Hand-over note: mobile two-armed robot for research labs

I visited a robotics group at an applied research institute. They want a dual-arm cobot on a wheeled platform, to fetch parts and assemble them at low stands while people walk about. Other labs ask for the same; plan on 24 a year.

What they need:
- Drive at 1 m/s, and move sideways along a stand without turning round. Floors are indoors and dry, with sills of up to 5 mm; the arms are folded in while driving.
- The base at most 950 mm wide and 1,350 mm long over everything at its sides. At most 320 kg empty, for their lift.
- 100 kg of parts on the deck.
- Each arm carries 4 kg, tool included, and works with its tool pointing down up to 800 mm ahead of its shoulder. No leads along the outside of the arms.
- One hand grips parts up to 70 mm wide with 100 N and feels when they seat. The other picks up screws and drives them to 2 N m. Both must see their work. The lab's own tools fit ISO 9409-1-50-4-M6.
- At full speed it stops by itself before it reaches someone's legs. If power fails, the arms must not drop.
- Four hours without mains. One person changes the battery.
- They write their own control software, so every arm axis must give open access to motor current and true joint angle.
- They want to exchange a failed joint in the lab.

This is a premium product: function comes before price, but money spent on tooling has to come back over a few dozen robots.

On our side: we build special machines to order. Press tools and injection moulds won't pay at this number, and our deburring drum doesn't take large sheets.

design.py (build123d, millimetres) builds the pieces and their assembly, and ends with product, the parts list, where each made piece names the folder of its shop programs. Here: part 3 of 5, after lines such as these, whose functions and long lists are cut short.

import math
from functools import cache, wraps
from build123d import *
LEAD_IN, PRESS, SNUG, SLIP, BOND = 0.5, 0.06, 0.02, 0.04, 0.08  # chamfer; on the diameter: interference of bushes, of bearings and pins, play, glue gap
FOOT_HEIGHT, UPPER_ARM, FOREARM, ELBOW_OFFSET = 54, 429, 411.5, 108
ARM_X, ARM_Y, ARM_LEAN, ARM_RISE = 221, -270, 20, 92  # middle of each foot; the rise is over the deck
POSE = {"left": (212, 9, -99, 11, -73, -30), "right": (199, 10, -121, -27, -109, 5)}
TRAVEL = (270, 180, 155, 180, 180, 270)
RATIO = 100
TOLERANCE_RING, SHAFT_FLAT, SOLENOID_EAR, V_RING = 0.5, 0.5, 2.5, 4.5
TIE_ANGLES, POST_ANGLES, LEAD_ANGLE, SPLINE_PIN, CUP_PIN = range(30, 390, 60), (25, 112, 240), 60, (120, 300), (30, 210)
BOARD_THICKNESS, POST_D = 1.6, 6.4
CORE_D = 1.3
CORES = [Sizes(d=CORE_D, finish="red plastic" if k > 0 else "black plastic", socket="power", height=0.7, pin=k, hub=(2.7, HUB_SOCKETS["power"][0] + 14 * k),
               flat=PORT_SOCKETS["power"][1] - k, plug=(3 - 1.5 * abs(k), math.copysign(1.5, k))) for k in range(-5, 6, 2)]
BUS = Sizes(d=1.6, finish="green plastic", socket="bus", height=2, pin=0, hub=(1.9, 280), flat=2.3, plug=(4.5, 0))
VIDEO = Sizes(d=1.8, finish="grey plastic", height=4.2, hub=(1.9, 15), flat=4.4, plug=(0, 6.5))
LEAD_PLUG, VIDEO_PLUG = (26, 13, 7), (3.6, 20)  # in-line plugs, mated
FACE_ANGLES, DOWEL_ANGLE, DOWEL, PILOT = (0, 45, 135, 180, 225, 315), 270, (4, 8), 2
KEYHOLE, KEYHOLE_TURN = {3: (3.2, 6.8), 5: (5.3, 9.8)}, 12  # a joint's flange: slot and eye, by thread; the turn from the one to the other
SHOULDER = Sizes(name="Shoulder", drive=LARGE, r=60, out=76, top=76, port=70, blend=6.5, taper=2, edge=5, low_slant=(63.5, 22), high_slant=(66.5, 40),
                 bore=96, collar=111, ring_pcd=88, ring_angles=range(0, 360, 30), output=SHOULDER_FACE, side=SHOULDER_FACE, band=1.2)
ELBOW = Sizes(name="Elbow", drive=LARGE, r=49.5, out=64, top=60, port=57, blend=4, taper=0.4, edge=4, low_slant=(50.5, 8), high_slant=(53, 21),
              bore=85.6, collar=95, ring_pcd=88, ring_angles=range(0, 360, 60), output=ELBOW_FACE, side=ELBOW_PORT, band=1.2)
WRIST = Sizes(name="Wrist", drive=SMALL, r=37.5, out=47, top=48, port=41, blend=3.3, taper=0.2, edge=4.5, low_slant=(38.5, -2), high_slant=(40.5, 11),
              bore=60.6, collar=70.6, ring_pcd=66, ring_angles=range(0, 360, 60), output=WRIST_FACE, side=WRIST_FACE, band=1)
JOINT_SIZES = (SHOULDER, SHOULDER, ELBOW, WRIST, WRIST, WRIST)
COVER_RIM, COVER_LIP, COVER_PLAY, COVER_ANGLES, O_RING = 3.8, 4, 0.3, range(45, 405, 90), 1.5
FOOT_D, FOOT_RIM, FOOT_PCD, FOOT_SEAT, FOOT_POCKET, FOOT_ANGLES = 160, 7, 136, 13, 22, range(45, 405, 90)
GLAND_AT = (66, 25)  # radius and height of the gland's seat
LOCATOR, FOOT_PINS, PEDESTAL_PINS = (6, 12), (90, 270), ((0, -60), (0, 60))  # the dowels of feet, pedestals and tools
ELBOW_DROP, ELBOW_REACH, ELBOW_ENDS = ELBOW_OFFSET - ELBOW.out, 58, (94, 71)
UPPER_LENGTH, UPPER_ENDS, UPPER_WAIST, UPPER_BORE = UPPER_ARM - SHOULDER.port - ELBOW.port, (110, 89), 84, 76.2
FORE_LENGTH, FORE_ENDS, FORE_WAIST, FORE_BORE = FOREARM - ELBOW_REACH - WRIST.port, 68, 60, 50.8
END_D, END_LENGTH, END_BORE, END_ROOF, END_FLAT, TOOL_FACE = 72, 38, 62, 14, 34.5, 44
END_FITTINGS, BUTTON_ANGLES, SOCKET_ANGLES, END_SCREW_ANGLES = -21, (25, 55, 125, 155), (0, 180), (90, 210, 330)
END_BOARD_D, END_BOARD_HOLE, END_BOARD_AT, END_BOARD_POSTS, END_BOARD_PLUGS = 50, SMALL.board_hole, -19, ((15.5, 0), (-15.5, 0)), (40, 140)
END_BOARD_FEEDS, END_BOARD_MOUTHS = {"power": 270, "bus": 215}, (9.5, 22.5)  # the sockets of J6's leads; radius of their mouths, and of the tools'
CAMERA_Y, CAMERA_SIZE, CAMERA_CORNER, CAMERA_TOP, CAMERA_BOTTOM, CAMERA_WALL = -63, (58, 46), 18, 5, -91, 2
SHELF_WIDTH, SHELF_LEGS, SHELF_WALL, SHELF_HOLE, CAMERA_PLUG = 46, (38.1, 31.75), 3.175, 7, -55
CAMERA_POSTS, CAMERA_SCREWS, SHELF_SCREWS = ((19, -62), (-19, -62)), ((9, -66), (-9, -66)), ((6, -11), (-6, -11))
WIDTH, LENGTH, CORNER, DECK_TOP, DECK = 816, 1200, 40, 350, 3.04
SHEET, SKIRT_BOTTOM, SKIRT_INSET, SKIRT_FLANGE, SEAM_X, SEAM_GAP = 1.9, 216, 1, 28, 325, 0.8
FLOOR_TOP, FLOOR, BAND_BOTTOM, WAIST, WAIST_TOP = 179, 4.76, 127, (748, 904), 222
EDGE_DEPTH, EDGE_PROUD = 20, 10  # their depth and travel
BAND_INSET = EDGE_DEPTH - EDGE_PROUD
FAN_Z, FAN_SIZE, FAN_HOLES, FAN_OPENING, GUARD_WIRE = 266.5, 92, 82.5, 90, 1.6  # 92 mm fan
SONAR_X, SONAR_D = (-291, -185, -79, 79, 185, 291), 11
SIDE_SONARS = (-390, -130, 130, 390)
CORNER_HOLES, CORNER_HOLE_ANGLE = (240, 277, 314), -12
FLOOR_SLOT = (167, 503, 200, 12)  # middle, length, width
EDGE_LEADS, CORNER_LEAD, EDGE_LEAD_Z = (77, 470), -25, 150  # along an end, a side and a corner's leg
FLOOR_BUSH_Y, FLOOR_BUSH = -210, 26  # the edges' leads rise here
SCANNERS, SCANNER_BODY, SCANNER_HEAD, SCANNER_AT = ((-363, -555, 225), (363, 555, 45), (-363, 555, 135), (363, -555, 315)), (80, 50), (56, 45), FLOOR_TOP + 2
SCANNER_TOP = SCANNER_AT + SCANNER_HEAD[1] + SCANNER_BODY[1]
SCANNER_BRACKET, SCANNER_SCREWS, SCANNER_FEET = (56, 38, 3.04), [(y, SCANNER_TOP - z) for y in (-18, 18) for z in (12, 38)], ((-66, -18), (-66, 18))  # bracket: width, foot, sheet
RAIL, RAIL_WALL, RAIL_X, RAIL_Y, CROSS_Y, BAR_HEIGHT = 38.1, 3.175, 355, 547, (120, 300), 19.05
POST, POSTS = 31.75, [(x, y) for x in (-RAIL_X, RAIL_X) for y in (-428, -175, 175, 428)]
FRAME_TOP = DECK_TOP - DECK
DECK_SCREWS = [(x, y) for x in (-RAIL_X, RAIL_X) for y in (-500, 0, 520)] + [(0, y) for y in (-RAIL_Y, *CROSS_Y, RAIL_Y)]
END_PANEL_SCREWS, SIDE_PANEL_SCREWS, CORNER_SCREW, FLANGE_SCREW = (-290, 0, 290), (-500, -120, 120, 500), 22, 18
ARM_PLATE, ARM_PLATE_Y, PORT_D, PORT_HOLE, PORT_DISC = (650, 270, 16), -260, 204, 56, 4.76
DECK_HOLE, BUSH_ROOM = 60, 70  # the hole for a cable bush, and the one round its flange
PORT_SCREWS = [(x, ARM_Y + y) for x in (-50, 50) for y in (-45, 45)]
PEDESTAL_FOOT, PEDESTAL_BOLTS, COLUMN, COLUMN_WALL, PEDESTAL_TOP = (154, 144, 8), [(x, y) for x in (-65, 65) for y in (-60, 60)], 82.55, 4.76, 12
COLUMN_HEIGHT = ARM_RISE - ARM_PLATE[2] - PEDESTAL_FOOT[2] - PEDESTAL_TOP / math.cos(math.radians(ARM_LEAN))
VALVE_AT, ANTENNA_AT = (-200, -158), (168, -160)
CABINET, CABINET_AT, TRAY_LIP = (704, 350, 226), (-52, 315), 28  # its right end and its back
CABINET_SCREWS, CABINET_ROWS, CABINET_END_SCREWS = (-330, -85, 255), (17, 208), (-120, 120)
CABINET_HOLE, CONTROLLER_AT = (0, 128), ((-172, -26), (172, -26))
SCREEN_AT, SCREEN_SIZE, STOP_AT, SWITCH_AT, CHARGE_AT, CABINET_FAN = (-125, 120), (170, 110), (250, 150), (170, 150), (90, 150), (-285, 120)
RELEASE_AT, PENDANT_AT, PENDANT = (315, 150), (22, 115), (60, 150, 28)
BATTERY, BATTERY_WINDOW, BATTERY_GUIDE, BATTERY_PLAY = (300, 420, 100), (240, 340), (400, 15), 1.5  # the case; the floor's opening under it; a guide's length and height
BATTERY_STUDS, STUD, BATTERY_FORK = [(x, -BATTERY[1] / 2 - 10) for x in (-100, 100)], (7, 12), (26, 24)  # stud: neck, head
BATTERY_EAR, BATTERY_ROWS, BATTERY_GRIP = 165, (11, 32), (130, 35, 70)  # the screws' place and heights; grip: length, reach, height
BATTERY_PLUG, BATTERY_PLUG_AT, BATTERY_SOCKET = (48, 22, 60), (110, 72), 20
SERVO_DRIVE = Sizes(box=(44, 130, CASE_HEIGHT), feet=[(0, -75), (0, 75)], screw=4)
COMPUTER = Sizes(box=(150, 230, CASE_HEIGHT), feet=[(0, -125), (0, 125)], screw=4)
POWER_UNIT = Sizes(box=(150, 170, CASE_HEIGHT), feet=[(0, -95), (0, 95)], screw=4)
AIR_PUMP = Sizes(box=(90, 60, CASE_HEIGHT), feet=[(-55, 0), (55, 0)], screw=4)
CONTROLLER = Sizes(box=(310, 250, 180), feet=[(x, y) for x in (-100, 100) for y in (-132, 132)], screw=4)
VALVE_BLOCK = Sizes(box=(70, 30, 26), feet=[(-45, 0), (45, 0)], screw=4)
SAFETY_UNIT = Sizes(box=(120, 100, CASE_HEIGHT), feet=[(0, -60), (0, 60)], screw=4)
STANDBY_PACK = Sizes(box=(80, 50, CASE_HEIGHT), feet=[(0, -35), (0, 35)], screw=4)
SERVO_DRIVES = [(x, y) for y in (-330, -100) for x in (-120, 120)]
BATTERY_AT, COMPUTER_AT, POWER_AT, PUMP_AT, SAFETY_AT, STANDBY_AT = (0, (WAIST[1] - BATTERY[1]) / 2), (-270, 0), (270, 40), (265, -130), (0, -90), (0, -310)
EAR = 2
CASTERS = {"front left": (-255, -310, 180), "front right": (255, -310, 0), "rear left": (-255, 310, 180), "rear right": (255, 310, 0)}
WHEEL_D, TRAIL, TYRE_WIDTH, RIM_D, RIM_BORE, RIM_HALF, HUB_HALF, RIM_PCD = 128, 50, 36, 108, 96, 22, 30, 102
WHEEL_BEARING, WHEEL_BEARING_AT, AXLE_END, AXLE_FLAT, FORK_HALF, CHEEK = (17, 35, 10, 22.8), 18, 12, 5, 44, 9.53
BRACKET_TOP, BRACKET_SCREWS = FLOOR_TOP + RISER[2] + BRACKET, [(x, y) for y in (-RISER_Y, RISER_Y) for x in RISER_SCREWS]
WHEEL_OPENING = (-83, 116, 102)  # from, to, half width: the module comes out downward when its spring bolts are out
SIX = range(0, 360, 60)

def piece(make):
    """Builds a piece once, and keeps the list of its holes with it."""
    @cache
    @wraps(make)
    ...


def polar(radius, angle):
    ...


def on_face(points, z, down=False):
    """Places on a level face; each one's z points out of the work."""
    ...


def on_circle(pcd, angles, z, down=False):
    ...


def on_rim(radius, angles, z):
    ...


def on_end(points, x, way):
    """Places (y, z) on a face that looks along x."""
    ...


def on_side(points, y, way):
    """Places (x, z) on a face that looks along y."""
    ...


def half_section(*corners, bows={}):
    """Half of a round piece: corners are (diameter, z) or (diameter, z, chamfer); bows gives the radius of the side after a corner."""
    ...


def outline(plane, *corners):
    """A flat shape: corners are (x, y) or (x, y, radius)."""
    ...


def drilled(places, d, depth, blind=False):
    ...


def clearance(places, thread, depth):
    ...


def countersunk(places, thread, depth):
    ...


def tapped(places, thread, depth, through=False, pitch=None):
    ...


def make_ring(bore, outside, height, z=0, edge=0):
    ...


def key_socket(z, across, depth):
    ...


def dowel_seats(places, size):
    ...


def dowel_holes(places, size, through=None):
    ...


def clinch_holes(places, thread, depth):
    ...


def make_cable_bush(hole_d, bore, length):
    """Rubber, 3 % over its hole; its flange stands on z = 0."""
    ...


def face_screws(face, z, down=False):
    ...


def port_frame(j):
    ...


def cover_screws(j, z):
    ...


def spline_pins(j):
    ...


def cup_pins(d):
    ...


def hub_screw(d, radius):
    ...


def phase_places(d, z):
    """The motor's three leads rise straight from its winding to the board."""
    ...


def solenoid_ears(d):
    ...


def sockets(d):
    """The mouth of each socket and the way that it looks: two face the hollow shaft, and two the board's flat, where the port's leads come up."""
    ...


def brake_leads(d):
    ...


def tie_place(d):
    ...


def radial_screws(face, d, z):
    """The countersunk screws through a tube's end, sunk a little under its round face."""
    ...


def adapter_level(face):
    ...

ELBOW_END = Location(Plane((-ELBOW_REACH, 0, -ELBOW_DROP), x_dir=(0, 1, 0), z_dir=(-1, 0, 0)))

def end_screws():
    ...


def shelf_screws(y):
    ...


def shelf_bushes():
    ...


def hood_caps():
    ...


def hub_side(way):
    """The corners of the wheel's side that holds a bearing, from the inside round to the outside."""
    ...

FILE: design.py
@piece
def make_wheel_cover():
    spigot = RIM_BORE + BOND - SLIP
    with BuildPart() as part:
        revolve(half_section(*hub_side(1), (WHEEL_BEARING[1] + 12, RIM_HALF + 3), (RIM_D + 1, RIM_HALF + 3, 0.3), (RIM_D + 1, RIM_HALF), (spigot, RIM_HALF), (spigot, WHEEL_BEARING_AT, LEAD_IN)), Axis.Z)
        clearance(on_circle(RIM_PCD, SIX, RIM_HALF + 3), 3, 3)
    return part.part


@piece
def make_tyre():
    with BuildPart() as part:
        revolve(half_section((RIM_D + BOND, -TYRE_WIDTH / 2, 0.5), (WHEEL_D, -TYRE_WIDTH / 2, 2), (WHEEL_D, TYRE_WIDTH / 2, 2), (RIM_D + BOND, TYRE_WIDTH / 2)), Axis.Z)
    return part.part


AXLE_GROOVE = (12, 40, 6, 4)  # from, to, width, floor


@piece
def make_axle():
    end, journal, at, (start, stop, width, floor) = FORK_HALF + CHEEK - 0.5, WHEEL_BEARING[0] + 0.01, WHEEL_BEARING_AT, AXLE_GROOVE
    side = [(AXLE_END - 0.02, end, LEAD_IN), (AXLE_END - 0.02, FORK_HALF), (journal, FORK_HALF, LEAD_IN), (journal, at), (22, at)]
    with BuildPart() as part:
        revolve(half_section((0, -end), *((d, -z, *c) for d, z, *c in side), (22, -15), (28, -15), (28, -12), (24 - BOND, -12), (24 - BOND, 14, LEAD_IN), (22, 14), *side[::-1], (0, end)), Axis.Z)
        with BuildSketch(Plane.XZ.offset(floor)):  # the cable's way under the bearing
            with Locations((0, (start + stop) / 2)):
                SlotOverall(stop - start, width, rotation=90)
        extrude(amount=12, mode=Mode.SUBTRACT)
        for way in (-1, 1):
            with Locations((0, -AXLE_FLAT, way * (FORK_HALF + CHEEK / 2))):
                Box(AXLE_END, 2, CHEEK, align=(Align.CENTER, Align.MAX, Align.CENTER), mode=Mode.SUBTRACT)
            tapped(on_face([(0, 0)], way * end, down=way < 0), 6, 11.5)
    return part.part


# ================================================================ Base
def plan(z, inset=0.0):
    with BuildSketch(Plane.XY.offset(z)) as sketch:
        RectangleRounded(WIDTH - 2 * inset, LENGTH - 2 * inset, CORNER - inset)
    return sketch.sketch


def caster_frame(name):
    x, y, turn = CASTERS[name]
    return Pos(x, y, 0) * Rot(0, 0, turn)


def bracket_screws(z):
    return on_face(BRACKET_SCREWS, z)


def floor_bushes():
    return on_face([(0, FLOOR_BUSH_Y)], FLOOR_TOP)


def make_floor_bush():
    return make_cable_bush(FLOOR_BUSH, 20, 8)


FLOOR_EQUIPMENT = [(COMPUTER, COMPUTER_AT), (POWER_UNIT, POWER_AT), (AIR_PUMP, PUMP_AT), (SAFETY_UNIT, SAFETY_AT), (STANDBY_PACK, STANDBY_AT), *((SERVO_DRIVE, at) for at in SERVO_DRIVES)]
SCANNER_FRAMES = [Pos(x, y) * Rot(0, 0, look) for x, y, look in SCANNERS]


def feet(unit, at):
    return [(at[0] + x, at[1] + y) for x, y in unit.feet]

@piece
def make_floor_plate():
    start, stop, half = WHEEL_OPENING
    with BuildPart() as part:
        extrude(plan(FLOOR_TOP, BAND_INSET), -FLOOR)
        with BuildSketch(Plane.XY.offset(FLOOR_TOP)):
            with Locations(*(caster_frame(name) * Pos((start + stop) / 2, 0) for name in CASTERS)):
                RectangleRounded(stop - start, 2 * half, 12)
            with GridLocations(2 * FLOOR_SLOT[0], 2 * FLOOR_SLOT[1], 2, 2):
                SlotOverall(*FLOOR_SLOT[2:])
            with Locations(BATTERY_AT):
                RectangleRounded(*BATTERY_WINDOW, 20)
        extrude(amount=-FLOOR, mode=Mode.SUBTRACT)
        drilled(floor_bushes(), FLOOR_BUSH, FLOOR)
        tapped([Pos(*BATTERY_AT) * p for p in on_face(BATTERY_STUDS, FLOOR_TOP)], 5, FLOOR, through=True)
        tapped([at * p for at in SCANNER_FRAMES for p in on_face(SCANNER_FEET, FLOOR_TOP)], 5, FLOOR, through=True)
        clearance([caster_frame(name) * p for name in CASTERS for p in bracket_screws(FLOOR_TOP)], 6, FLOOR)
        clearance(on_face(POSTS, FLOOR_TOP), 10, FLOOR)
        for unit, at in FLOOR_EQUIPMENT:
            tapped(on_face(feet(unit, at), FLOOR_TOP), unit.screw, FLOOR, through=True)
    return part.part


@piece
def make_plain_strip(length, height, lead=None):
    """Upright along x, its outside at y = 0; a safety edge's lead passes through."""
    with BuildPart() as part:
        Box(length, SHEET, height, align=(Align.CENTER, Align.MIN, Align.MIN))
        if lead:
            drilled(on_side([(lead, EDGE_LEAD_Z - BAND_BOTTOM)], 0, -1), 10, SHEET)
    return part.part


REAR_WAIST = (WAIST[0] - BATTERY[0]) / 2 - BATTERY_PLAY  # the length beside the battery


@piece
def make_rear_waist():
    """About the middle of the waist's wall; an ear of the battery is screwed to it."""
    with BuildPart() as part:
        with Locations((WAIST[0] / 2, 0)):
            Box(REAR_WAIST, SHEET, WAIST_TOP - FLOOR_TOP, align=(Align.MAX, Align.CENTER, Align.MIN))
        clinch_holes(on_side([(BATTERY_EAR, z) for z in BATTERY_ROWS], SHEET / 2, 1), 4, SHEET)
    return part.part


CORNER_LEG = WIDTH / 2 - CORNER - SEAM_X - SEAM_GAP / 2
END_LENGTH_X, SIDE_LENGTH = 2 * SEAM_X - SEAM_GAP, LENGTH - 2 * (CORNER + CORNER_LEG + SEAM_GAP)
BAND_HEIGHT, SKIRT_HEIGHT = FLOOR_TOP - FLOOR - BAND_BOTTOM, FRAME_TOP - SKIRT_BOTTOM


def corner_plan(z, inset=SKIRT_INSET, wall=SHEET):
    """A corner's wall about the middle of its rounding; it looks toward +x and -y."""
    r = CORNER - inset
    return outline(Plane.XY.offset(z), (-CORNER_LEG, -r), (r, -r, r), (r, CORNER_LEG), (r - wall, CORNER_LEG), (r - wall, wall - r, r - wall), (-CORNER_LEG, wall - r))


@piece
def make_band_corner():
    with BuildPart() as part:
        extrude(corner_plan(0, BAND_INSET), BAND_HEIGHT)
        drilled(on_side([(CORNER_LEAD, EDGE_LEAD_Z - BAND_BOTTOM)], BAND_INSET - CORNER, -1), 10, SHEET)
    return part.part


EDGE_HEIGHT, EDGE_ROUND = FLOOR_TOP - BAND_BOTTOM, 3


@piece
def make_safety_edge(length):
    """Its back is at y = 0; it covers the band and the floor plate's edge."""
    with BuildPart() as part:
        extrude(outline(Plane.YZ, (-EDGE_DEPTH, 0, EDGE_ROUND), (0, 0), (0, EDGE_HEIGHT), (-EDGE_DEPTH, EDGE_HEIGHT, EDGE_ROUND)), length / 2, both=True)
    return part.part


@piece
def make_corner_safety_edge():
    with BuildPart() as part:
        extrude(corner_plan(0, -EDGE_PROUD, EDGE_DEPTH), EDGE_HEIGHT)
        outside = part.edges().filter_by(GeomType.CIRCLE).group_by(SortBy.RADIUS)[-1]
        fillet(outside, EDGE_ROUND)
    return part.part


def flanged_wall(plane, bottom):
    """The section of a skirt panel: the wall's outside is at 0, and a flange turns in under the deck."""
    t, top = SHEET, FRAME_TOP
    return outline(plane, (0, bottom), (t, bottom), (t, top - t, t), (SKIRT_FLANGE, top - t), (SKIRT_FLANGE, top), (0, top, 2 * t))


FAN_SCREWS, END_FAN = [(x, y) for x in (-FAN_HOLES / 2, FAN_HOLES / 2) for y in (-FAN_HOLES / 2, FAN_HOLES / 2)], on_side([(0, FAN_Z)], 0, -1)[0]


def fan_holes(seat):
    drilled([seat], FAN_OPENING, SHEET)
    clearance([seat * p for p in on_face(FAN_SCREWS, 0)], 3, SHEET)


def sonar_places(along=SONAR_X):
    return on_side([(x, FAN_Z) for x in along], 0, -1)


def flange_screws(places):
    return on_face([(x, FLANGE_SCREW) for x in places], FRAME_TOP)


def corner_screws():
    inset = CORNER - SKIRT_INSET - FLANGE_SCREW
    return on_face([(-CORNER_SCREW, -inset), (inset, CORNER_SCREW)], FRAME_TOP)


END_PANELS = [Rot(0, 0, turn) * Pos(0, SKIRT_INSET - LENGTH / 2) for turn in (0, 180)]
SIDE_PANELS = [Rot(0, 0, turn) * Pos(0, SKIRT_INSET - WIDTH / 2) for turn in (90, 270)]
CORNER_PANELS = [Rot(0, 0, turn) * Pos(across / 2 - CORNER, CORNER - along / 2) for turn, across, along in ((0, WIDTH, LENGTH), (90, LENGTH, WIDTH), (270, LENGTH, WIDTH), (180, WIDTH, LENGTH))]


def panel_screws(ends=END_PANELS):
    return ([at * p for at in ends for p in flange_screws(END_PANEL_SCREWS)] + [at * p for at in SIDE_PANELS for p in flange_screws(SIDE_PANEL_SCREWS)]
            + [at * p for at in CORNER_PANELS for p in corner_screws()])


@piece
def make_end_panel():
    with BuildPart() as part:
        extrude(flanged_wall(Plane.YZ, SKIRT_BOTTOM), END_LENGTH_X / 2, both=True)
        fan_holes(END_FAN)
        drilled(sonar_places(), SONAR_D, SHEET)
        clinch_holes(flange_screws(END_PANEL_SCREWS), 3, SHEET)
    return part.part


@piece
def make_side_panel():
    with BuildPart() as part:
        extrude(flanged_wall(Plane.YZ, SKIRT_BOTTOM), SIDE_LENGTH / 2, both=True)
        drilled(sonar_places(SIDE_SONARS), SONAR_D, SHEET)
        clinch_holes(flange_screws(SIDE_PANEL_SCREWS), 3, SHEET)
    return part.part


@piece
def make_corner_panel():
    r, tab, relief = CORNER - SKIRT_INSET, CORNER_LEG - 6, 2
    legs = (Plane((-CORNER_LEG, -r, 0), x_dir=(0, 1, 0), z_dir=(1, 0, 0)), Plane((r, CORNER_LEG - tab, 0), x_dir=(-1, 0, 0), z_dir=(0, 1, 0)))
    with BuildPart() as part:
        extrude(corner_plan(SKIRT_BOTTOM), SKIRT_HEIGHT)
        for leg, start in zip(legs, (0, -relief)):  # a tab on each leg, with a relief beside it
            extrude(outline(leg.offset(start), (-1, FRAME_TOP - 3 * SHEET), (3, FRAME_TOP - 3 * SHEET), (3, DECK_TOP), (-1, DECK_TOP)), tab + relief, mode=Mode.SUBTRACT)
            extrude(flanged_wall(leg, FRAME_TOP - 4 * SHEET), tab)
        clinch_holes(corner_screws(), 3, SHEET)
        drilled([p for z in CORNER_HOLES for p in on_rim(r, [CORNER_HOLE_ANGLE], z)], 3, SHEET + 0.2)
    return part.part


@piece
def make_sonar():
    with BuildPart() as part:
        revolve(half_section((0, -22), (SONAR_D, -22, 1), (SONAR_D, 0), (SONAR_D + 3, 0), (SONAR_D + 3, 2, 0.8), (8, 2), (8, 1.5), (0, 1.5)), Axis.Z)
    return part.part


def scanner_screws(behind=0.0):
    return on_end(SCANNER_SCREWS, -SCANNER_BODY[0] / 2 - behind, -1)


@piece
def make_scanner():
    """About its mirror's axis; it looks along +x, and is blind for 85 degrees behind."""
    (width, height), (head, depth) = SCANNER_BODY, SCANNER_HEAD
    with BuildPart() as part:
        with BuildSketch(Plane.XY.offset(SCANNER_TOP)):
            Circle(width / 2)
            Rectangle(width / 2, width, align=(Align.MAX, Align.CENTER))
        extrude(amount=-height)
        revolve(half_section((0, SCANNER_AT), (head, SCANNER_AT, 1), (head, SCANNER_AT + 5), (head - 8, SCANNER_AT + depth), (0, SCANNER_AT + depth)), Axis.Z)
        drilled(scanner_screws(), 5, 9)
    return part.part


@piece
def make_scanner_bracket():
    """It stands in the scanner's blind sector."""
    (width, foot, t), back = SCANNER_BRACKET, -SCANNER_BODY[0] / 2
    with BuildPart() as part:
        extrude(outline(Plane.XZ, (back - foot, FLOOR_TOP), (back, FLOOR_TOP, 2 * t), (back, SCANNER_TOP), (back - t, SCANNER_TOP), (back - t, FLOOR_TOP + t, t), (back - foot, FLOOR_TOP + t)), width / 2, both=True)
        clearance(scanner_screws(t) + on_face(SCANNER_FEET, FLOOR_TOP + t), 5, t)
    return part.part


@piece
def make_fan():
    """Along z, its face at z = 0."""
    with BuildPart() as part:
        with BuildSketch():
            RectangleRounded(FAN_SIZE, FAN_SIZE, 5)
            Circle(FAN_OPENING / 2 - 0.5, mode=Mode.SUBTRACT)
        extrude(amount=-25)
        with BuildSketch():
            Circle(19)
            for angle in (20, 110):
                Rectangle(FAN_SIZE - 1, 3, rotation=angle)
        extrude(amount=-2.5)
        Cylinder(19, 23, align=(Align.CENTER, Align.CENTER, Align.MAX))
        with Locations((0, 0, -13.5)), PolarLocations(29, 7):
            Box(27, 22, 1.2, rotation=(40, 0, 0))
        drilled(on_face(FAN_SCREWS, 0), 3, 8)
    return part.part


@piece
def make_fan_guard():
    with BuildPart() as part:
        with BuildSketch():
            for r in (44, 35.5, 27, 18.5):
                Circle(r)
                Circle(r - GUARD_WIRE, mode=Mode.SUBTRACT)
            with PolarLocations(38, 4, 45):
                Rectangle(41, GUARD_WIRE)
            with Locations(*FAN_SCREWS):
                Circle(3.8)
                Circle(2.2, mode=Mode.SUBTRACT)
        extrude(amount=GUARD_WIRE)
    return part.part


def pedestal_bolts(z):
    return on_face([(way * ARM_X + x, ARM_Y + y) for way in (-1, 1) for x, y in PEDESTAL_BOLTS], z)


def cabinet_feet():
    return [(CABINET_AT[0] + x, CABINET_AT[1] + y) for at in CONTROLLER_AT for x, y in feet(CONTROLLER, at)]


def deck_bushes():
    return on_face([(0, ARM_Y), (CABINET_AT[0] + CABINET_HOLE[0], CABINET_AT[1] + CABINET_HOLE[1])], DECK_TOP)


def make_deck_bush():
    return make_cable_bush(DECK_HOLE, 54, 22)


@piece
def make_deck():
    with BuildPart() as part:
        extrude(plan(DECK_TOP), -DECK)
        drilled(deck_bushes(), DECK_HOLE, DECK)
        countersunk([Pos(0, 0, DECK) * p for p in panel_screws()] + on_face(DECK_SCREWS, DECK_TOP), 3, DECK)
        clearance(pedestal_bolts(DECK_TOP), 8, DECK)
        clinch_holes(on_face(cabinet_feet(), DECK_TOP), CONTROLLER.screw, DECK)
    return part.part


CROSS_LENGTH = 2 * RAIL_X - RAIL


@piece
def make_rail(length, screws=()):
    """Box tube along x, its top at z = 0."""
    with BuildPart() as part:
        with BuildSketch(Plane.YZ):
            with Locations((0, -RAIL / 2)):
                RectangleRounded(RAIL, RAIL, 2 * RAIL_WALL)
                RectangleRounded(RAIL - 2 * RAIL_WALL, RAIL - 2 * RAIL_WALL, RAIL_WALL, mode=Mode.SUBTRACT)
        extrude(amount=length / 2, both=True)
        if screws:
            tapped(on_face([(x, 0) for x in screws], 0), 3, RAIL_WALL, through=True)
        drilled(on_face([(length / 4 + 10, 0)], -RAIL, down=True), 5, RAIL_WALL)  # vent for welding
    return part.part


def make_side_rail():
    return make_rail(2 * RAIL_Y + RAIL, tuple(y for x, y in DECK_SCREWS if x == RAIL_X))


def make_cross_rail():
    return make_rail(CROSS_LENGTH, (0,))


@piece
def make_arm_bar():
    with BuildPart() as part:
        Box(CROSS_LENGTH, RAIL, BAR_HEIGHT, align=(Align.CENTER, Align.CENTER, Align.MAX))
        tapped(on_face(sorted({(p.position.X, 0) for p in pedestal_bolts(0)}), 0), 8, BAR_HEIGHT, through=True)
    return part.part


@piece
def make_post():
    with BuildPart() as part:
        Box(POST, POST, FRAME_TOP - RAIL - FLOOR_TOP, align=(Align.CENTER, Align.CENTER, Align.MIN))
        tapped(on_face([(0, 0)], 0, down=True), 10, 23)
    return part.part


ARM_PLATE_TOP = DECK_TOP + ARM_PLATE[2]


def pedestal_pins():
    return on_face([(way * ARM_X + x, ARM_Y + y) for way in (-1, 1) for x, y in PEDESTAL_PINS], ARM_PLATE_TOP)


@piece
def make_arm_plate():
    with BuildPart() as part:
        with BuildSketch(Plane.XY.offset(DECK_TOP)):
            with Locations((0, ARM_PLATE_Y)):
                RectangleRounded(*ARM_PLATE[:2], 18)
            with Locations((0, ARM_Y)):
                Circle(BUSH_ROOM / 2, mode=Mode.SUBTRACT)
        extrude(amount=ARM_PLATE[2])
        clearance(pedestal_bolts(ARM_PLATE_TOP), 8, ARM_PLATE[2])
        dowel_seats(pedestal_pins(), LOCATOR)
        tapped(on_face([*PORT_SCREWS, ANTENNA_AT], ARM_PLATE_TOP), 6, ARM_PLATE[2], through=True)
        tapped(on_face(feet(VALVE_BLOCK, VALVE_AT), ARM_PLATE_TOP), VALVE_BLOCK.screw, 8)
    return part.part


@piece
def make_port_disc():
    with BuildPart() as part:
        with BuildSketch():
            Circle(PORT_D / 2)
            Circle(PORT_HOLE / 2, mode=Mode.SUBTRACT)
        extrude(amount=PORT_DISC)
        clearance(on_face([(x, y - ARM_Y) for x, y in PORT_SCREWS], PORT_DISC), 6, PORT_DISC)
    return part.part


@piece
def make_pedestal_foot():
    with BuildPart() as part:
        with BuildSketch():
            RectangleRounded(*PEDESTAL_FOOT[:2], 12)
            Circle(15, mode=Mode.SUBTRACT)
        extrude(amount=PEDESTAL_FOOT[2])
        clearance(on_face(PEDESTAL_BOLTS, PEDESTAL_FOOT[2]), 8, PEDESTAL_FOOT[2])
        dowel_holes(on_face(PEDESTAL_PINS, 0, down=True), LOCATOR, PEDESTAL_FOOT[2])
    return part.part


@piece
def make_pedestal_column():
    with BuildPart() as part:
        with BuildSketch():
            RectangleRounded(COLUMN, COLUMN, 2 * COLUMN_WALL)
            RectangleRounded(COLUMN - 2 * COLUMN_WALL, COLUMN - 2 * COLUMN_WALL, COLUMN_WALL, mode=Mode.SUBTRACT)
        extrude(amount=2 * COLUMN_HEIGHT)
        split(bisect_by=Plane(Pos(0, 0, COLUMN_HEIGHT) * Rot(0, -ARM_LEAN, 0)), keep=Keep.BOTTOM)
    return part.part


@piece
def make_pedestal_top():
    with BuildPart() as part:
        with BuildSketch():
            Circle(FOOT_D / 2)
            Circle(15, mode=Mode.SUBTRACT)
        extrude(amount=-PEDESTAL_TOP)
        tapped(on_circle(FOOT_PCD, FOOT_ANGLES, 0), 10, PEDESTAL_TOP, through=True)
        dowel_seats(on_circle(FOOT_PCD, FOOT_PINS, 0), LOCATOR)
    return part.part


@piece
def make_antenna():
    with BuildPart() as part:
        revolve(half_section((0, -8), (6, -8), (6, 0), (40, 0), (40, 14), (50, 16), (50, 22, 2), (30, 25), (0, 25)), Axis.Z)
    return part.part


# The cabinet's pieces are drawn about the middle of its floor. Shell and panels are outermost; the tray lies within.
TRAY = (CABINET[0] - 2 * SHEET, CABINET[1] - 2 * SHEET)


def angle_section(plane, outside, level, way, height):
    """A flange of a tray: it leaves the face at level, and turns up or down (way) with its outside at outside."""
    t, s = SHEET, math.copysign(1, outside)
    return outline(plane, (outside - s * 3 * t, level), (outside, level, 2 * t), (outside, level + way * height), (outside - s * t, level + way * height), (outside - s * t, level + way * t, t), (outside - s * 3 * t, level + way * t))


def cabinet_screws(way, y, rows):
    return on_side([(x, z) for x in CABINET_SCREWS for z in rows], way * y, way)


def cabinet_end_screws(way, x):
    return on_end([(y, CABINET_ROWS[0]) for y in CABINET_END_SCREWS], way * x, way)


def tray_nuts():
    return [p for way in (-1, 1) for p in cabinet_screws(way, TRAY[1] / 2, CABINET_ROWS[:1]) + cabinet_end_screws(way, TRAY[0] / 2)]


def shell_nuts():
    return [p for way in (-1, 1) for p in cabinet_screws(way, TRAY[1] / 2, CABINET_ROWS[1:])]


@piece
def make_cabinet_tray():
    x, y = (size / 2 for size in TRAY)
    with BuildPart() as part:
        Box(2 * x - 4 * SHEET, 2 * y - 4 * SHEET, SHEET, align=(Align.CENTER, Align.CENTER, Align.MIN))
        for way in (-1, 1):
            extrude(angle_section(Plane.YZ, way * y, 0, 1, TRAY_LIP), x - 2 * SHEET, both=True)
            extrude(angle_section(Plane.XZ, way * x, 0, 1, TRAY_LIP), y - 2 * SHEET, both=True)
        clinch_holes(tray_nuts(), 4, SHEET)
        clearance(on_face([p for at in CONTROLLER_AT for p in feet(CONTROLLER, at)], SHEET), CONTROLLER.screw, SHEET)
        drilled(on_face([CABINET_HOLE], SHEET), BUSH_ROOM, SHEET)
    return part.part


@piece
def make_cabinet_shell():
    x, y, top = CABINET[0] / 2, TRAY[1] / 2, CABINET[2]
    with BuildPart() as part:
        with Locations((0, 0, top)):
            Box(2 * x - 4 * SHEET, 2 * y - 4 * SHEET, SHEET, align=(Align.CENTER, Align.CENTER, Align.MAX))
        for way in (-1, 1):
            extrude(angle_section(Plane.YZ, way * y, top, -1, TRAY_LIP), x - 2 * SHEET, both=True)
            extrude(angle_section(Plane.XZ, way * x, top, -1, top - 1), y - 2 * SHEET, both=True)
            clearance(cabinet_end_screws(way, x), 4, SHEET)
        clinch_holes(shell_nuts(), 4, SHEET)
    return part.part


def screen_screws():
    return [(SCREEN_AT[0] + x * (SCREEN_SIZE[0] / 2 + 7), SCREEN_AT[1] + z * (SCREEN_SIZE[1] / 2 - 10)) for x in (-1, 1) for z in (-1, 1)]


@piece
def make_cabinet_panel(rear):
    """Upright, its inside at y = 0; the rear one has the controls, the fan and the vents."""
    way = 1 if rear else -1
    with BuildPart() as part:
        with BuildSketch(Plane.XZ):
            with Locations((0, CABINET[2] / 2 + 2)):
                RectangleRounded(CABINET[0], CABINET[2] - 8, 2)
            if rear:
                with Locations(SCREEN_AT):
                    RectangleRounded(*SCREEN_SIZE, 2, mode=Mode.SUBTRACT)
                with Locations((170, 70)), GridLocations(14, 0, 15, 1):
                    SlotOverall(60, 5, rotation=90, mode=Mode.SUBTRACT)
        extrude(amount=-way * SHEET)
        clearance(cabinet_screws(way, SHEET, CABINET_ROWS), 4, SHEET)
        if rear:
            drilled(on_side([STOP_AT, SWITCH_AT, CHARGE_AT, RELEASE_AT], SHEET, 1), 22.3, SHEET)
            clinch_holes(on_side(screen_screws(), SHEET, 1), 3, SHEET)
            fan_holes(on_side([CABINET_FAN], SHEET, 1)[0])
    return part.part


@piece
def make_touch_screen():
    """Along z, from the panel's outside."""
    with BuildPart() as part:
        Box(SCREEN_SIZE[0] + 24, SCREEN_SIZE[1] + 14, 4, align=(Align.CENTER, Align.CENTER, Align.MIN))
        Box(SCREEN_SIZE[0] - 3, SCREEN_SIZE[1] - 3, 30, align=(Align.CENTER, Align.CENTER, Align.MAX))
        with Locations((0, 0, 4)):
            Box(SCREEN_SIZE[0] - 14, SCREEN_SIZE[1] - 16, 1, mode=Mode.SUBTRACT)
        clearance(on_face([(x - SCREEN_AT[0], z - SCREEN_AT[1]) for x, z in screen_screws()], 4), 3, 4)
    return part.part


@piece
def make_panel_fitting(head, height):
    """A control for a 22 mm hole, along z from the panel's outside."""
    with BuildPart() as part:
        revolve(half_section((0, -32), (22, -32), (22, 0), (29, 0), (29, 4), (18, 4), (18, height / 2), (head, height / 2), (head, height, 3), (0, height)), Axis.Z)
    return part.part


def make_panel_nut():
    return make_ring(22, 30, 6, -SHEET - 6)


@piece
def make_equipment(unit):
    """A bought case with an ear at each of its screws."""
    with BuildPart() as part:
        with BuildSketch():
            RectangleRounded(*unit.box[:2], 4)
        extrude(amount=unit.box[2])
        with BuildSketch():
            with Locations(*unit.feet):
                Rectangle(21, 21)
        extrude(amount=EAR)
        clearance(on_face(unit.feet, EAR), unit.screw, EAR)
    return part.part


BATTERY_FRAME, BATTERY_MOUTH = Pos(*BATTERY_AT, FLOOR_TOP), on_side([BATTERY_PLUG_AT], BATTERY[1] / 2, 1)[0]


def battery_screws(out):
    return on_side([(way * BATTERY_EAR, z) for way in (-1, 1) for z in BATTERY_ROWS], BATTERY[1] / 2 + out, 1)


@piece
def make_battery():
    back, (length, reach, height), (fork, prongs), slot = BATTERY[1] / 2, BATTERY_GRIP, BATTERY_FORK, STUD[0] + 1
    with BuildPart() as part:
        Box(*BATTERY, align=(Align.CENTER, Align.CENTER, Align.MIN))
        fillet(part.edges().filter_by(Axis.Z).group_by(Axis.Y)[0], 8)
        with BuildSketch():
            with Locations(*((x, -back) for x, y in BATTERY_STUDS)):
                Rectangle(fork, prongs, align=(Align.CENTER, Align.MAX))
            with Locations(*((x, -back - prongs) for x, y in BATTERY_STUDS)):
                SlotOverall(2 * prongs - 8, slot, rotation=90, mode=Mode.SUBTRACT)
                Rectangle(1.5 * slot, 1.5 * slot, rotation=45, mode=Mode.SUBTRACT)
        extrude(amount=EAR)
        with Locations((0, back, 1)):  # the ears
            Box(2 * BATTERY_EAR + 20, EAR, sum(BATTERY_ROWS) - 2, align=(Align.CENTER, Align.MIN, Align.MIN))
        extrude(outline(Plane.XY.offset(height), (-length / 2, back), (-length / 2, back + reach, 8), (length / 2, back + reach, 8), (length / 2, back), (length / 2 - 3, back),
                        (length / 2 - 3, back + reach - 3, 5), (3 - length / 2, back + reach - 3, 5), (3 - length / 2, back)), 10, both=True)
        with Locations(BATTERY_MOUTH):
            Box(*BATTERY_PLUG[:2], 2 * BATTERY_SOCKET, mode=Mode.SUBTRACT)
        clearance(battery_screws(EAR), 4, EAR)
    return part.part


@piece
def make_battery_plug():
    with BuildPart() as part:
        with Locations((0, 0, -BATTERY_SOCKET)):
            Box(*BATTERY_PLUG, align=(Align.CENTER, Align.CENTER, Align.MIN))
        chamfer(part.edges(), 1)
    return part.part


@piece
def make_keyhole_stud():
    (neck, head), gap = STUD, EAR + 0.3
    with BuildPart() as part:  # M5
        revolve(half_section((0, -5), (5, -5, LEAD_IN), (5, 0), (neck, 0), (neck, gap), (head, gap, LEAD_IN), (head, gap + 3, LEAD_IN), (0, gap + 3)), Axis.Z)
        extrude(key_socket(gap + 3, 3, 2), 2, mode=Mode.SUBTRACT)
    return part.part


@piece
def make_pendant():
    """Whoever works at the robot carries it; it is parked on the cabinet by its magnet."""
    with BuildPart() as part:
        with BuildSketch():
            RectangleRounded(*PENDANT[:2], 12)
        extrude(amount=PENDANT[2])
        fillet(part.edges().group_by(Axis.Z)[-1], 4)
        for y, head, height in ((-45, 32, 20), (20, 14, 24)):  # stop button, joystick
            revolve(Pos(0, y, PENDANT[2]) * half_section((0, 0), (head / 2, 0), (head / 2, height - 9), (head, height - 9), (head, height, 3), (0, height)), Axis((0, y, 0), UP))
    return part.part


# ================================================================ Where the copies stand, and how they go together
places, bodies, order = {}, {"base": []}, []
joins, joints, drives, couples, stops, springs, cables, tools, wheels = ([] for _ in range(9))
UP, DOWN = (0, 0, 1), (0, 0, -1)


def point(at, x=0.0, y=0.0, z=0.0):
    return [round(v, 4) for v in (at * Pos(x, y, z)).position]


def direction(at, way=UP):
    return [round(v, 6) for v in (at * Pos(*way)).position - at.position]


def copy(name, at, body):
    places.setdefault(name, []).append(at)
    bodies.setdefault(body, []).append(f"{name}-{len(places[name])}")
    return bodies[body][-1]


def step(steps, names, at, way=UP, travel=160):
    steps.append({"put": names, "from": direction(at, way), "travel": travel} if steps else {"put": names})


def put(steps, name, at, body, way=UP, travel=160, **joined):
    """One copy in a step of its own; press=, glue= and so on name what it is joined to."""
    new = copy(name, at, body)
    step(steps, [new], at, way, travel)
    joins.extend([new, other, how] for how, others in joined.items() for other in (others if isinstance(others, list) else [others]))
    return new


def put_all(steps, name, spots, body, frame=Location(), travel=60):
    """Screws and the like, each along its own axis; those that are parallel go in one step."""
    parallel, names = {}, [copy(name, frame * p, body) for p in spots]
    for new, p in zip(names, spots):
        parallel.setdefault(tuple(round(v, 3) for v in direction(p)), (p, []))[1].append(new)
    for p, some in parallel.values():
        step(steps, some, frame * p, UP, travel)
    return names


def put_band(steps, name, at, body, seat):
    band = copy(name, at, body)
    steps.append({"put": [band], "in_place": "opened"})
    joins.append([band, seat, "press"])


def put_tie(steps, name, at, body, held):
    tie = copy(name, at, body)
    steps.append({"put": [tie], "in_place": "tied"})
    joins.append([tie, held, "tie"])


def put_plugs(steps, at, body, mouth, travel):
    """The in-line plugs of an arm's leads, which hang on them in the hollow of a link."""
    step(steps, [copy("Lead plug", at, body), copy("Video plug", at * Pos(0, *VIDEO.plug) * Rot(0, 90, 0), body)], mouth, UP, travel)


def put_dowels(steps, size, spots, body, seat, frame=Location(), kind="Dowel"):
    """Pressed in to half their length."""
    spots = [p * Pos(0, 0, -size[1] / 2) for p in spots]
    joins.extend([dowel, seat, "press"] for dowel in put_all(steps, "{} {}x{}".format(kind, *size), spots, body, frame, 120))


def put_group(steps, name, inner, at, way=UP, travel=200):
    steps.append({"group": name, "steps": inner})
    step(steps, [f"@{name}"], at, way, travel)


def put_bearing(steps, name, at, way, inner_body, outer_body, seat=None):
    inner, outer = copy(f"{name} inner ring", at, inner_body), copy(f"{name} outer ring", at, outer_body)
    step(steps, [inner, outer], at, way, 100)
    if seat:
        joins.append([outer, seat, "press"])
    return inner, outer


def hinge(name, on, moves, at, limits=None):
    joints.append({"name": name, "type": "hinge", "on": on, "moves": moves, "at": point(at), "axis": direction(at), **({"range": list(limits)} if limits else {})})


def cable(d, finish, *corners, radius=None):
    """A cable through corners (body, point), each rounded."""
    spots, radius = [Vector(*p) for body, p in corners], radius or 3.3 * d
    ways = [(b - a).normalized() for a, b in zip(spots, spots[1:])]
    wanted = [0, *(max(radius * math.tan(math.radians(a.get_angle(b)) / 2), d) for a, b in zip(ways, ways[1:])), 0]
    through = [(corners[0][0], spots[0], ways[0])]
    for k in range(1, len(spots) - 1):
        sides = [((spots[n] - spots[k]).length, wanted[n]) for n in (k - 1, k + 1)]
        reach = min(wanted[k], *(max(0.48 * length, 0.96 * length - other) for length, other in sides))
        through += [(corners[k][0], spots[k] - ways[k - 1] * reach, ways[k - 1]), (corners[k][0], spots[k] + ways[k] * reach, ways[k])]
    through.append((corners[-1][0], spots[-1], ways[-1]))
    cables.append({"d": d, "finish": finish, "through": [[body, [round(v, 2) for v in p], [round(v, 3) for v in w]] for body, p, w in through]})


def on(body, at, *spots):
    return [(body, point(at, *p)) for p in spots]


def on_base(*spots):
    return [("base", p) for p in spots]


def arm_frames(side):
    """The foot, the six housings, the elbow piece and the end module in the pose."""
    way, q = (-1 if side == "left" else 1), POSE[side]
    foot = Pos(way * ARM_X, ARM_Y, DECK_TOP + ARM_RISE) * Rot(0, way * ARM_LEAN, 0)
    h1 = foot * Pos(0, 0, FOOT_HEIGHT + SHOULDER.out) * Rot(0, 0, q[0])
    h2 = h1 * Location(Plane((SHOULDER.port + SHOULDER.out, 0, 0), x_dir=(0, 0, 1), z_dir=(1, 0, 0))) * Rot(0, 0, q[1])
    h3 = h2 * Pos(UPPER_ARM, 0, 0) * Rot(0, 0, 180)
    elbow = h3 * Rot(0, 0, q[2]) * Pos(0, 0, -ELBOW.out)
    h4 = elbow * Location(Plane((-FOREARM, 0, -ELBOW_DROP), x_dir=(1, 0, 0), z_dir=(0, 0, -1)))
    onward = Location(Plane((0, 0, -WRIST.out - WRIST.port), x_dir=(0, 0, 1), z_dir=(1, 0, 0)))
    h5 = h4 * Rot(0, 0, q[3]) * onward
    h6 = h5 * Rot(0, 0, q[4]) * onward
    return foot * Rot(0, 0, 90 + 90 * way), (h1, h2, h3, h4, h5, h6), elbow, h6 * Rot(0, 0, q[5] - 90) * Pos(0, 0, -WRIST.out)


def bolt_on(steps, name, face, thickness, at, body, link):
    """An adapter on a bolted face: dowel, piece, six screws."""
    put_dowels(steps, DOWEL, on_circle(face.pcd, [DOWEL_ANGLE], 0), body, link, at)
    new = put(steps, name, at, body)
    put_all(steps, "Hexagon screw M{}x{}".format(*face.screw), face_screws(face, thickness), body, at)
    return new

def stack_joint(arm, covers, side, number, at, face_at, link):
    """One joint: stacked from its output side and run in on the bench, then set as a whole on the link whose bolted face is at face_at. Gives its housing."""
    j, name, outward = JOINT_SIZES[number - 1], f"{side} J{number}", number <= 2
    d, size, drive = j.drive, j.name, j.drive.name
    before, after, rotor = f"{side} link {number - 1}" if number > 1 else "base", f"{side} link {number}", f"{name} rotor"
    fixed, output = (after, before) if outward else (before, after)
    stack, steps = at * Pos(0, 0, -j.out), []

    flange = put(steps, f"{size} flange", face_at, output)
    tube = put(steps, f"{drive} cable tube", face_at, output, press=flange)
    put_dowels(steps, d.pin, cup_pins(d), output, flange, face_at, "Hardened pin")
    case = []
    housing = put(case, f"{size} housing", at, fixed)
    inner, outer = put_bearing(case, f"{drive} output bearing", stack * Pos(0, 0, d.bearing_at), DOWN, output, fixed, housing)
    joins.append([inner, flange, "press"])
    put(case, f"{size} bearing ring", stack, fixed, DOWN)
    put_all(case, "Countersunk screw M3x8", on_circle(j.ring_pcd, j.ring_angles, d.ring_at, down=True), fixed, stack)
    put_dowels(case, d.pin, spline_pins(j), fixed, housing, at, "Hardened pin")
    put_group(steps, f"{name} housing", case, at)
    put(steps, f"{drive} clamp plate", face_at, output)
    cup = put(steps, f"{drive} flexspline", face_at, output)
    put_all(steps, "Cap screw M{}x{}".format(*d.cup_screw), on_circle(d.cup_pcd, SIX, d.cup_at + d.boss[2]), output, face_at, 160)
    put(steps, f"{drive} tube seal", face_at, output, press=tube)
    put(steps, f"{drive} circular spline", stack, fixed)

    motor, shaft_steps = [], []
    holder = put(motor, f"{drive} motor sleeve", stack, fixed)
    put(motor, f"{drive} lip seal", stack, fixed, DOWN, press=holder)
    stator = put(motor, f"{drive} stator", stack, fixed, glue=holder)
    shaft = put(shaft_steps, f"{drive} rotor shaft", stack, rotor)
    magnets = put(shaft_steps, f"{drive} rotor", stack, rotor, glue=shaft)
    front, located = put_bearing(shaft_steps, f"{drive} rotor bearing", stack * Pos(0, 0, d.front_at), DOWN, rotor, fixed)
    rear, _ = put_bearing(shaft_steps, f"{drive} rotor bearing", stack * Pos(0, 0, d.rear_at), UP, rotor, fixed)
    joins.extend([[front, shaft, "press"], [rear, shaft, "press"], [located, holder, "glue"]])
    put_group(motor, f"{name} shaft", shaft_steps, at)
    put(motor, f"{drive} wave washer", stack, fixed)
    put(motor, f"{drive} motor lid", stack, fixed)
    grip = put(motor, f"{drive} tolerance ring", stack, rotor, press=shaft)  # the shaft's bare front end stands on the anvil, so no bearing takes the force
    put(motor, f"{drive} brake star", stack * Pos(0, 0, d.star_at), rotor, press=grip)  # it keeps the lid on until the tie screws are in
    generator = put(motor, f"{drive} wave generator", stack, rotor, DOWN, glue=shaft)
    put_all(motor, "Set screw M3x5", hub_screw(d, d.hub_bore / 2 - SHAFT_FLAT), rotor, stack)
    put_group(steps, f"{name} motor", motor, at)
    put_all(steps, "Cap screw M{}x{}".format(*d.tie), on_circle(d.tie_pcd, TIE_ANGLES, d.lid_top), fixed, stack, 120)

    put(steps, f"{drive} brake solenoid", stack, fixed)
    put_all(steps, "Button screw M3x6", on_face(solenoid_ears(d), d.lid_top + SOLENOID_EAR), fixed, stack)
    put(steps, f"{drive} motor encoder ring", stack, rotor, glue=shaft)
    put(steps, f"{drive} output encoder ring", face_at, output, glue=tube)
    carrier = put(steps, f"{drive} board carrier", stack, fixed)
    put(steps, f"{drive} heat pad", stack, fixed, glue=carrier)
    board_at, board_steps = stack * Pos(0, 0, d.board_at), []
    board = put(board_steps, f"{drive} joint board", board_at, fixed)
    put(board_steps, f"{drive} board bush", board_at * Pos(0, 0, BOARD_THICKNESS), fixed, press=board)
    put_tie(board_steps, "Lead tie", board_at * tie_place(d), fixed, board)  # drawn tight once the leads are in
    put_group(steps, f"{name} board", board_steps, at)  # the motor's and the brake's leads are soldered from above
    put_all(steps, "Cap screw M{}x{}".format(*d.post_screw), on_circle(d.post_pcd, POST_ANGLES, d.board_at + BOARD_THICKNESS), fixed, stack)

    put_dowels(arm, DOWEL, on_circle(j.output.pcd, [DOWEL_ANGLE], 0), output, link, face_at)
    put_all(arm, "Hexagon screw M{}x{}".format(*d.hex), face_screws(j.output, d.grip), output, face_at)
    put_group(arm, f"{name} module", steps, face_at, travel=60)
    arm[-1]["turn"] = {"at": point(face_at), "axis": direction(face_at), "angle": -KEYHOLE_TURN}
    put_band(arm, f"{size} seam band", face_at, output, flange)
    cap = []  # it goes on when all the arm's leads are plugged in
    cover = put(cap, f"{size} cover", at, fixed)
    put(cap, f"{size} O-ring", at * Pos(0, 0, j.top - COVER_RIM - 1.95), fixed, DOWN)
    put(cap, f"{size} trim ring", at, fixed, DOWN, glue=cover)
    put_group(covers, f"{name} cover", cap, at, travel=70)
    put_all(covers, "Button screw M3x6", cover_screws(j, j.top - COVER_RIM + 2), fixed, at)

    q = (POSE[side][number - 1] + 180) % 360 - 180
    hinge(name, before, after, at, (-TRAVEL[number - 1] - q, TRAVEL[number - 1] - q))
    hinge(rotor, fixed, rotor, at)
    couples.append({"follows": rotor, "drive": name, "ratio": RATIO if outward else -RATIO, "between": [generator, cup], "unit": True})
    drives.append({"joint": name, "by": [stator, magnets], "rated": d.rated, "peak": d.peak, "speed": d.speed, "brake": True})
    for phase in phase_places(d, 0):
        cable(d.phases[2], "black rubber", *on(fixed, stack * phase, (0, 0, d.lid_at - 0.5), (0, 0, d.board_at)))
    cable(1.5, "red plastic", *on(fixed, stack, (*brake_leads(d), d.lid_top + 6.5), (*brake_leads(d), d.board_at)))
    return housing


# The in-line plugs in foot, upper arm and elbow piece, and the loops of slack on which they are drawn out
ALONG_TUBE = Location(Plane((0, 0, 0), x_dir=UP, z_dir=(0, -1, 0)))
FOOT_PLUG, UPPER_PLUG, ELBOW_PLUG = Pos(0, 18, 14) * Rot(0, 0, 180), Pos(UPPER_LENGTH - 50, 0), Pos(8 - ELBOW_REACH, 0, 12) * Rot(0, 50, 0)
FOOT_LEAD, FOOT_LOOP = ((GLAND_AT[0] + 20, 0, GLAND_AT[1]), (48, 0, GLAND_AT[1]), (36, 18, 14)), ((-38, 18, 14), (-38, -24, 14), (0, -24, 22))
UPPER_LOOP = ((25, 0, 0), (70, -22, 0), (170, -22, 0), (170, 0, 0), (100, 0, 0), (100, 22, 0), (185, 22, 0), (210, 0, 0))
FORE_LOOP = ((0, 0, 0), (50, -18, 0), (150, -18, 0), (150, 0, 0), (95, 0, 0), (95, 18, 0), (200, 18, 0), (FORE_LENGTH - 25, 0, 0))


def wire_arm(side, foot, h, elbow, end):
    """48 V and the bus, chained from board to board: through each hollow shaft, in at the next port, and up the motor's flat, which the plugs pass, to the top of the board.
    All leads part in the foot, the upper arm and the elbow piece, and the camera's at the camera too; its plugs pass the shafts and bushes.
    The cores lie loose in a shaft and twist over 100 mm or more, for which they need under 1 mm of the slack in their bends."""
    link = ["base", *(f"{side} link {k}" for k in range(1, 7))]
    fixed, output = [link[k] for k in (1, 2, 2, 3, 4, 5)], [link[k] for k in (0, 1, 3, 4, 5, 6)]
    upper, fore, camera_level = h[1] * port_frame(SHOULDER) * ALONG_TUBE, elbow * ELBOW_END * ALONG_TUBE, END_FITTINGS - 3
    to_camera = lambda x: on(link[6], end, (x, CAMERA_PLUG, camera_level), (x, CAMERA_PLUG, -END_LENGTH))
    for lead in (*CORES, BUS, VIDEO):
        def over_board(k, x, y, higher=0.0):
            j = JOINT_SIZES[k]
            return on(fixed[k], h[k], (x, y, j.drive.board_at + BOARD_THICKNESS + lead.height + higher - j.out))

        def mouth(k, end, out=0.0, higher=0.0):
            x, y, look = sockets(JOINT_SIZES[k].drive)[f"{end} {lead.socket}"]
            return over_board(k, *map(sum, zip((x, y), polar(out, look), polar(lead.pin, look - 90))), higher)

        def hub(k):
            """From the board, down the hollow shaft."""
            start, arch = ([], 0) if lead is VIDEO else (mouth(k, "hub"), 1.5) if lead is BUS else (mouth(k, "hub") + mouth(k, "hub", 4.6), 5.2)
            return start + over_board(k, *polar(*lead.hub), arch) + on(output[k], h[k], (*polar(*lead.hub), 3 - JOINT_SIZES[k].out))

        def port(k):
            """From the board, down the motor's flat."""
            j, d = JOINT_SIZES[k], JOINT_SIZES[k].drive
            start, beside = [] if lead is VIDEO else mouth(k, "port") + mouth(k, "port", 6, 1.2) * (lead is BUS), (d.flat + lead.d / 2 + 0.2, lead.flat)
            return start + over_board(k, *beside, 1.2 * (lead is BUS)) + on(fixed[k], h[k], (*beside, max(d.gear_top - j.out + 8, 0)))

        def loop(body, at, corners):
            """The lead's place in a bundle that follows these corners."""
            spots, (across, up) = [Vector(c) for c in corners], polar(*lead.hub)
            ways = [Vector(b.X - a.X, b.Y - a.Y).normalized() for a, b in zip(spots, spots[1:])]
            mitres = [Vector(UP).cross(a + b) / (1 + a.dot(b)) for a, b in zip(ways[:1] + ways, ways + ways[-1:])]
            return on(body, at, *(p + mitre * across + Vector(0, 0, up) for p, mitre in zip(spots, mitres)))

        def plug(body, at, way):
            """Into an in-line plug (-1), or out of it (1)."""
            half = (VIDEO_PLUG[1] if lead is VIDEO else LEAD_PLUG[0]) / 2
            return on(body, at, (way * half, *lead.plug), (way * (half + 5), *lead.plug))[::way]

        from_foot = plug("base", foot * FOOT_PLUG, 1) + loop("base", foot, FOOT_LOOP) + on("base", h[0], (*polar(*lead.hub), -SHOULDER.out - 20))
        shoulder = [from_foot + hub(0)[::-1], port(0) + hub(1)[::-1], port(1) + loop(link[2], upper, UPPER_LOOP) + plug(link[2], upper * UPPER_PLUG, -1)]
        middle = [plug(link[2], upper * UPPER_PLUG, 1) + port(2)[::-1], hub(2) + plug(link[3], fore * ELBOW_PLUG, -1)]
        wrist = [plug(link[3], fore * ELBOW_PLUG, 1) + loop(link[3], fore, FORE_LOOP) + port(3)[::-1], hub(3) + port(4)[::-1], hub(4) + port(5)[::-1], hub(5)]
        if lead is VIDEO:
            wrist[-1] += on(link[6], end, (0, 1.5, -END_ROOF), (0, 1.5, camera_level - 2), (-0.85, -26, camera_level)) + to_camera(-0.85)
            runs = [sum(parts, []) for parts in (shoulder, middle, wrist)]
        else:
            feed, level = end * Rot(0, 0, -END_BOARD_FEEDS[lead.socket]), END_BOARD_AT + lead.height
            wrist[-1] += on(link[6], feed, (2.5, -lead.pin, level + 1.5), (END_BOARD_MOUTHS[0], -lead.pin, level))
            runs = shoulder + middle + wrist[:None if abs(lead.pin) <= 1 else -1]  # one core of each pole takes 3 A on to the end board
        for run in (loop("base", foot, FOOT_LEAD) + plug("base", foot * FOOT_PLUG, -1), *runs):
            cable(lead.d, lead.finish, *run)

    wall, rim, level = END_D / 2 - 8, END_BOARD_MOUTHS[1], END_FITTINGS - 0.6
    cable(1.5, "black rubber", *on(link[6], end, (1.35, -rim, camera_level + 2), (1.35, -29, camera_level)), *to_camera(1.35))  # 5 V for the camera and its light
    for k, angle in enumerate(BUTTON_ANGLES):
        cable(1, "black rubber", *on(link[6], end, (*polar(wall, angle), END_FITTINGS), (1.5 - k, rim + 6, level - 3), (1.5 - k, rim, level)))
    for angle, socket in zip(SOCKET_ANGLES, END_BOARD_PLUGS):
        way = math.copysign(1, 90 - socket)
        for pin in (-3, -1, 1, 3):  # 24 V and ground between two signals
            cable(CORE_D, "black rubber", *on(link[6], end * Rot(0, 0, -socket), (rim, way * pin, level), (rim + 5.8 - pin / 5, way * pin, level + (pin - 3) / 4)),
                  *on(link[6], end * Rot(0, 0, angle), (*polar(wall, -15 * way), END_FITTINGS + 0.7 * pin), (wall + 0.5, 0, END_FITTINGS + 0.7 * pin)))


def build_end_module(steps, side, at):
    body = f"{side} link 6"
    module = put(steps, "End module", at, body)
    joins.extend([b, module, "glue"] for b in put_all(steps, "Button", on_rim(END_D / 2, BUTTON_ANGLES, END_FITTINGS), body, at))
    put_all(steps, "Tool socket", on_rim(END_D / 2, SOCKET_ANGLES, END_FITTINGS), body, at)
    put_all(steps, "Board spacer", on_face(END_BOARD_POSTS, -END_ROOF, down=True), body, at)
    board_at = at * Pos(0, 0, END_BOARD_AT) * Rot(180, 0, 0)
    put(steps, "End heat pad", board_at, body, glue=module)
    board = put(steps, "End board", board_at, body)
    put(steps, "Small board bush", board_at * Pos(0, 0, BOARD_THICKNESS), body, press=board)
    put_all(steps, "Cap screw M3x12", on_face(END_BOARD_POSTS, END_BOARD_AT - BOARD_THICKNESS, down=True), body, at)
    put(steps, "Tool flange", at, body, DOWN)
    put_all(steps, "Countersunk screw M3x10", end_screws(), body, at)
    shelf = put(steps, "Camera shelf", at, body, (0, -1, 0))
    joins.extend([bush, shelf, "press"] for bush in put_all(steps, "Shelf bush", shelf_bushes(), body, at, 12))
    put_all(steps, "Cap screw M3x8", shelf_screws(-END_FLAT - SHELF_WALL), body, at)
    put(steps, "Camera", at, body, DOWN)
    put_all(steps, "Cap screw M3x8", on_face(CAMERA_SCREWS, SHELF_WALL - END_LENGTH), body, at)
    hood = put(steps, "Camera hood", at, body)
    joins.extend([cap, hood, "press"] for cap in put_all(steps, "Hood cap", hood_caps(), body, at, 12))
    shell = put(steps, "Camera shell", at, body, DOWN)
    put_all(steps, "Tapping screw 2.9x13", on_face(CAMERA_POSTS, -END_LENGTH - 3, down=True), body, at, 80)
    put(steps, "Camera window", at * Pos(0, CAMERA_Y, CAMERA_BOTTOM), body, DOWN, glue=shell)
    return module


def close_tube(steps, face, d, band, end, body, tube):
    """The radial screws of a tube's end, and the rubber band that is stretched over them."""
    put_all(steps, "Countersunk screw M{}x{}".format(*face.radial[:2]), radial_screws(face, d, adapter_level(face)), body, end, 12)
    put_band(steps, band, end, body, tube)
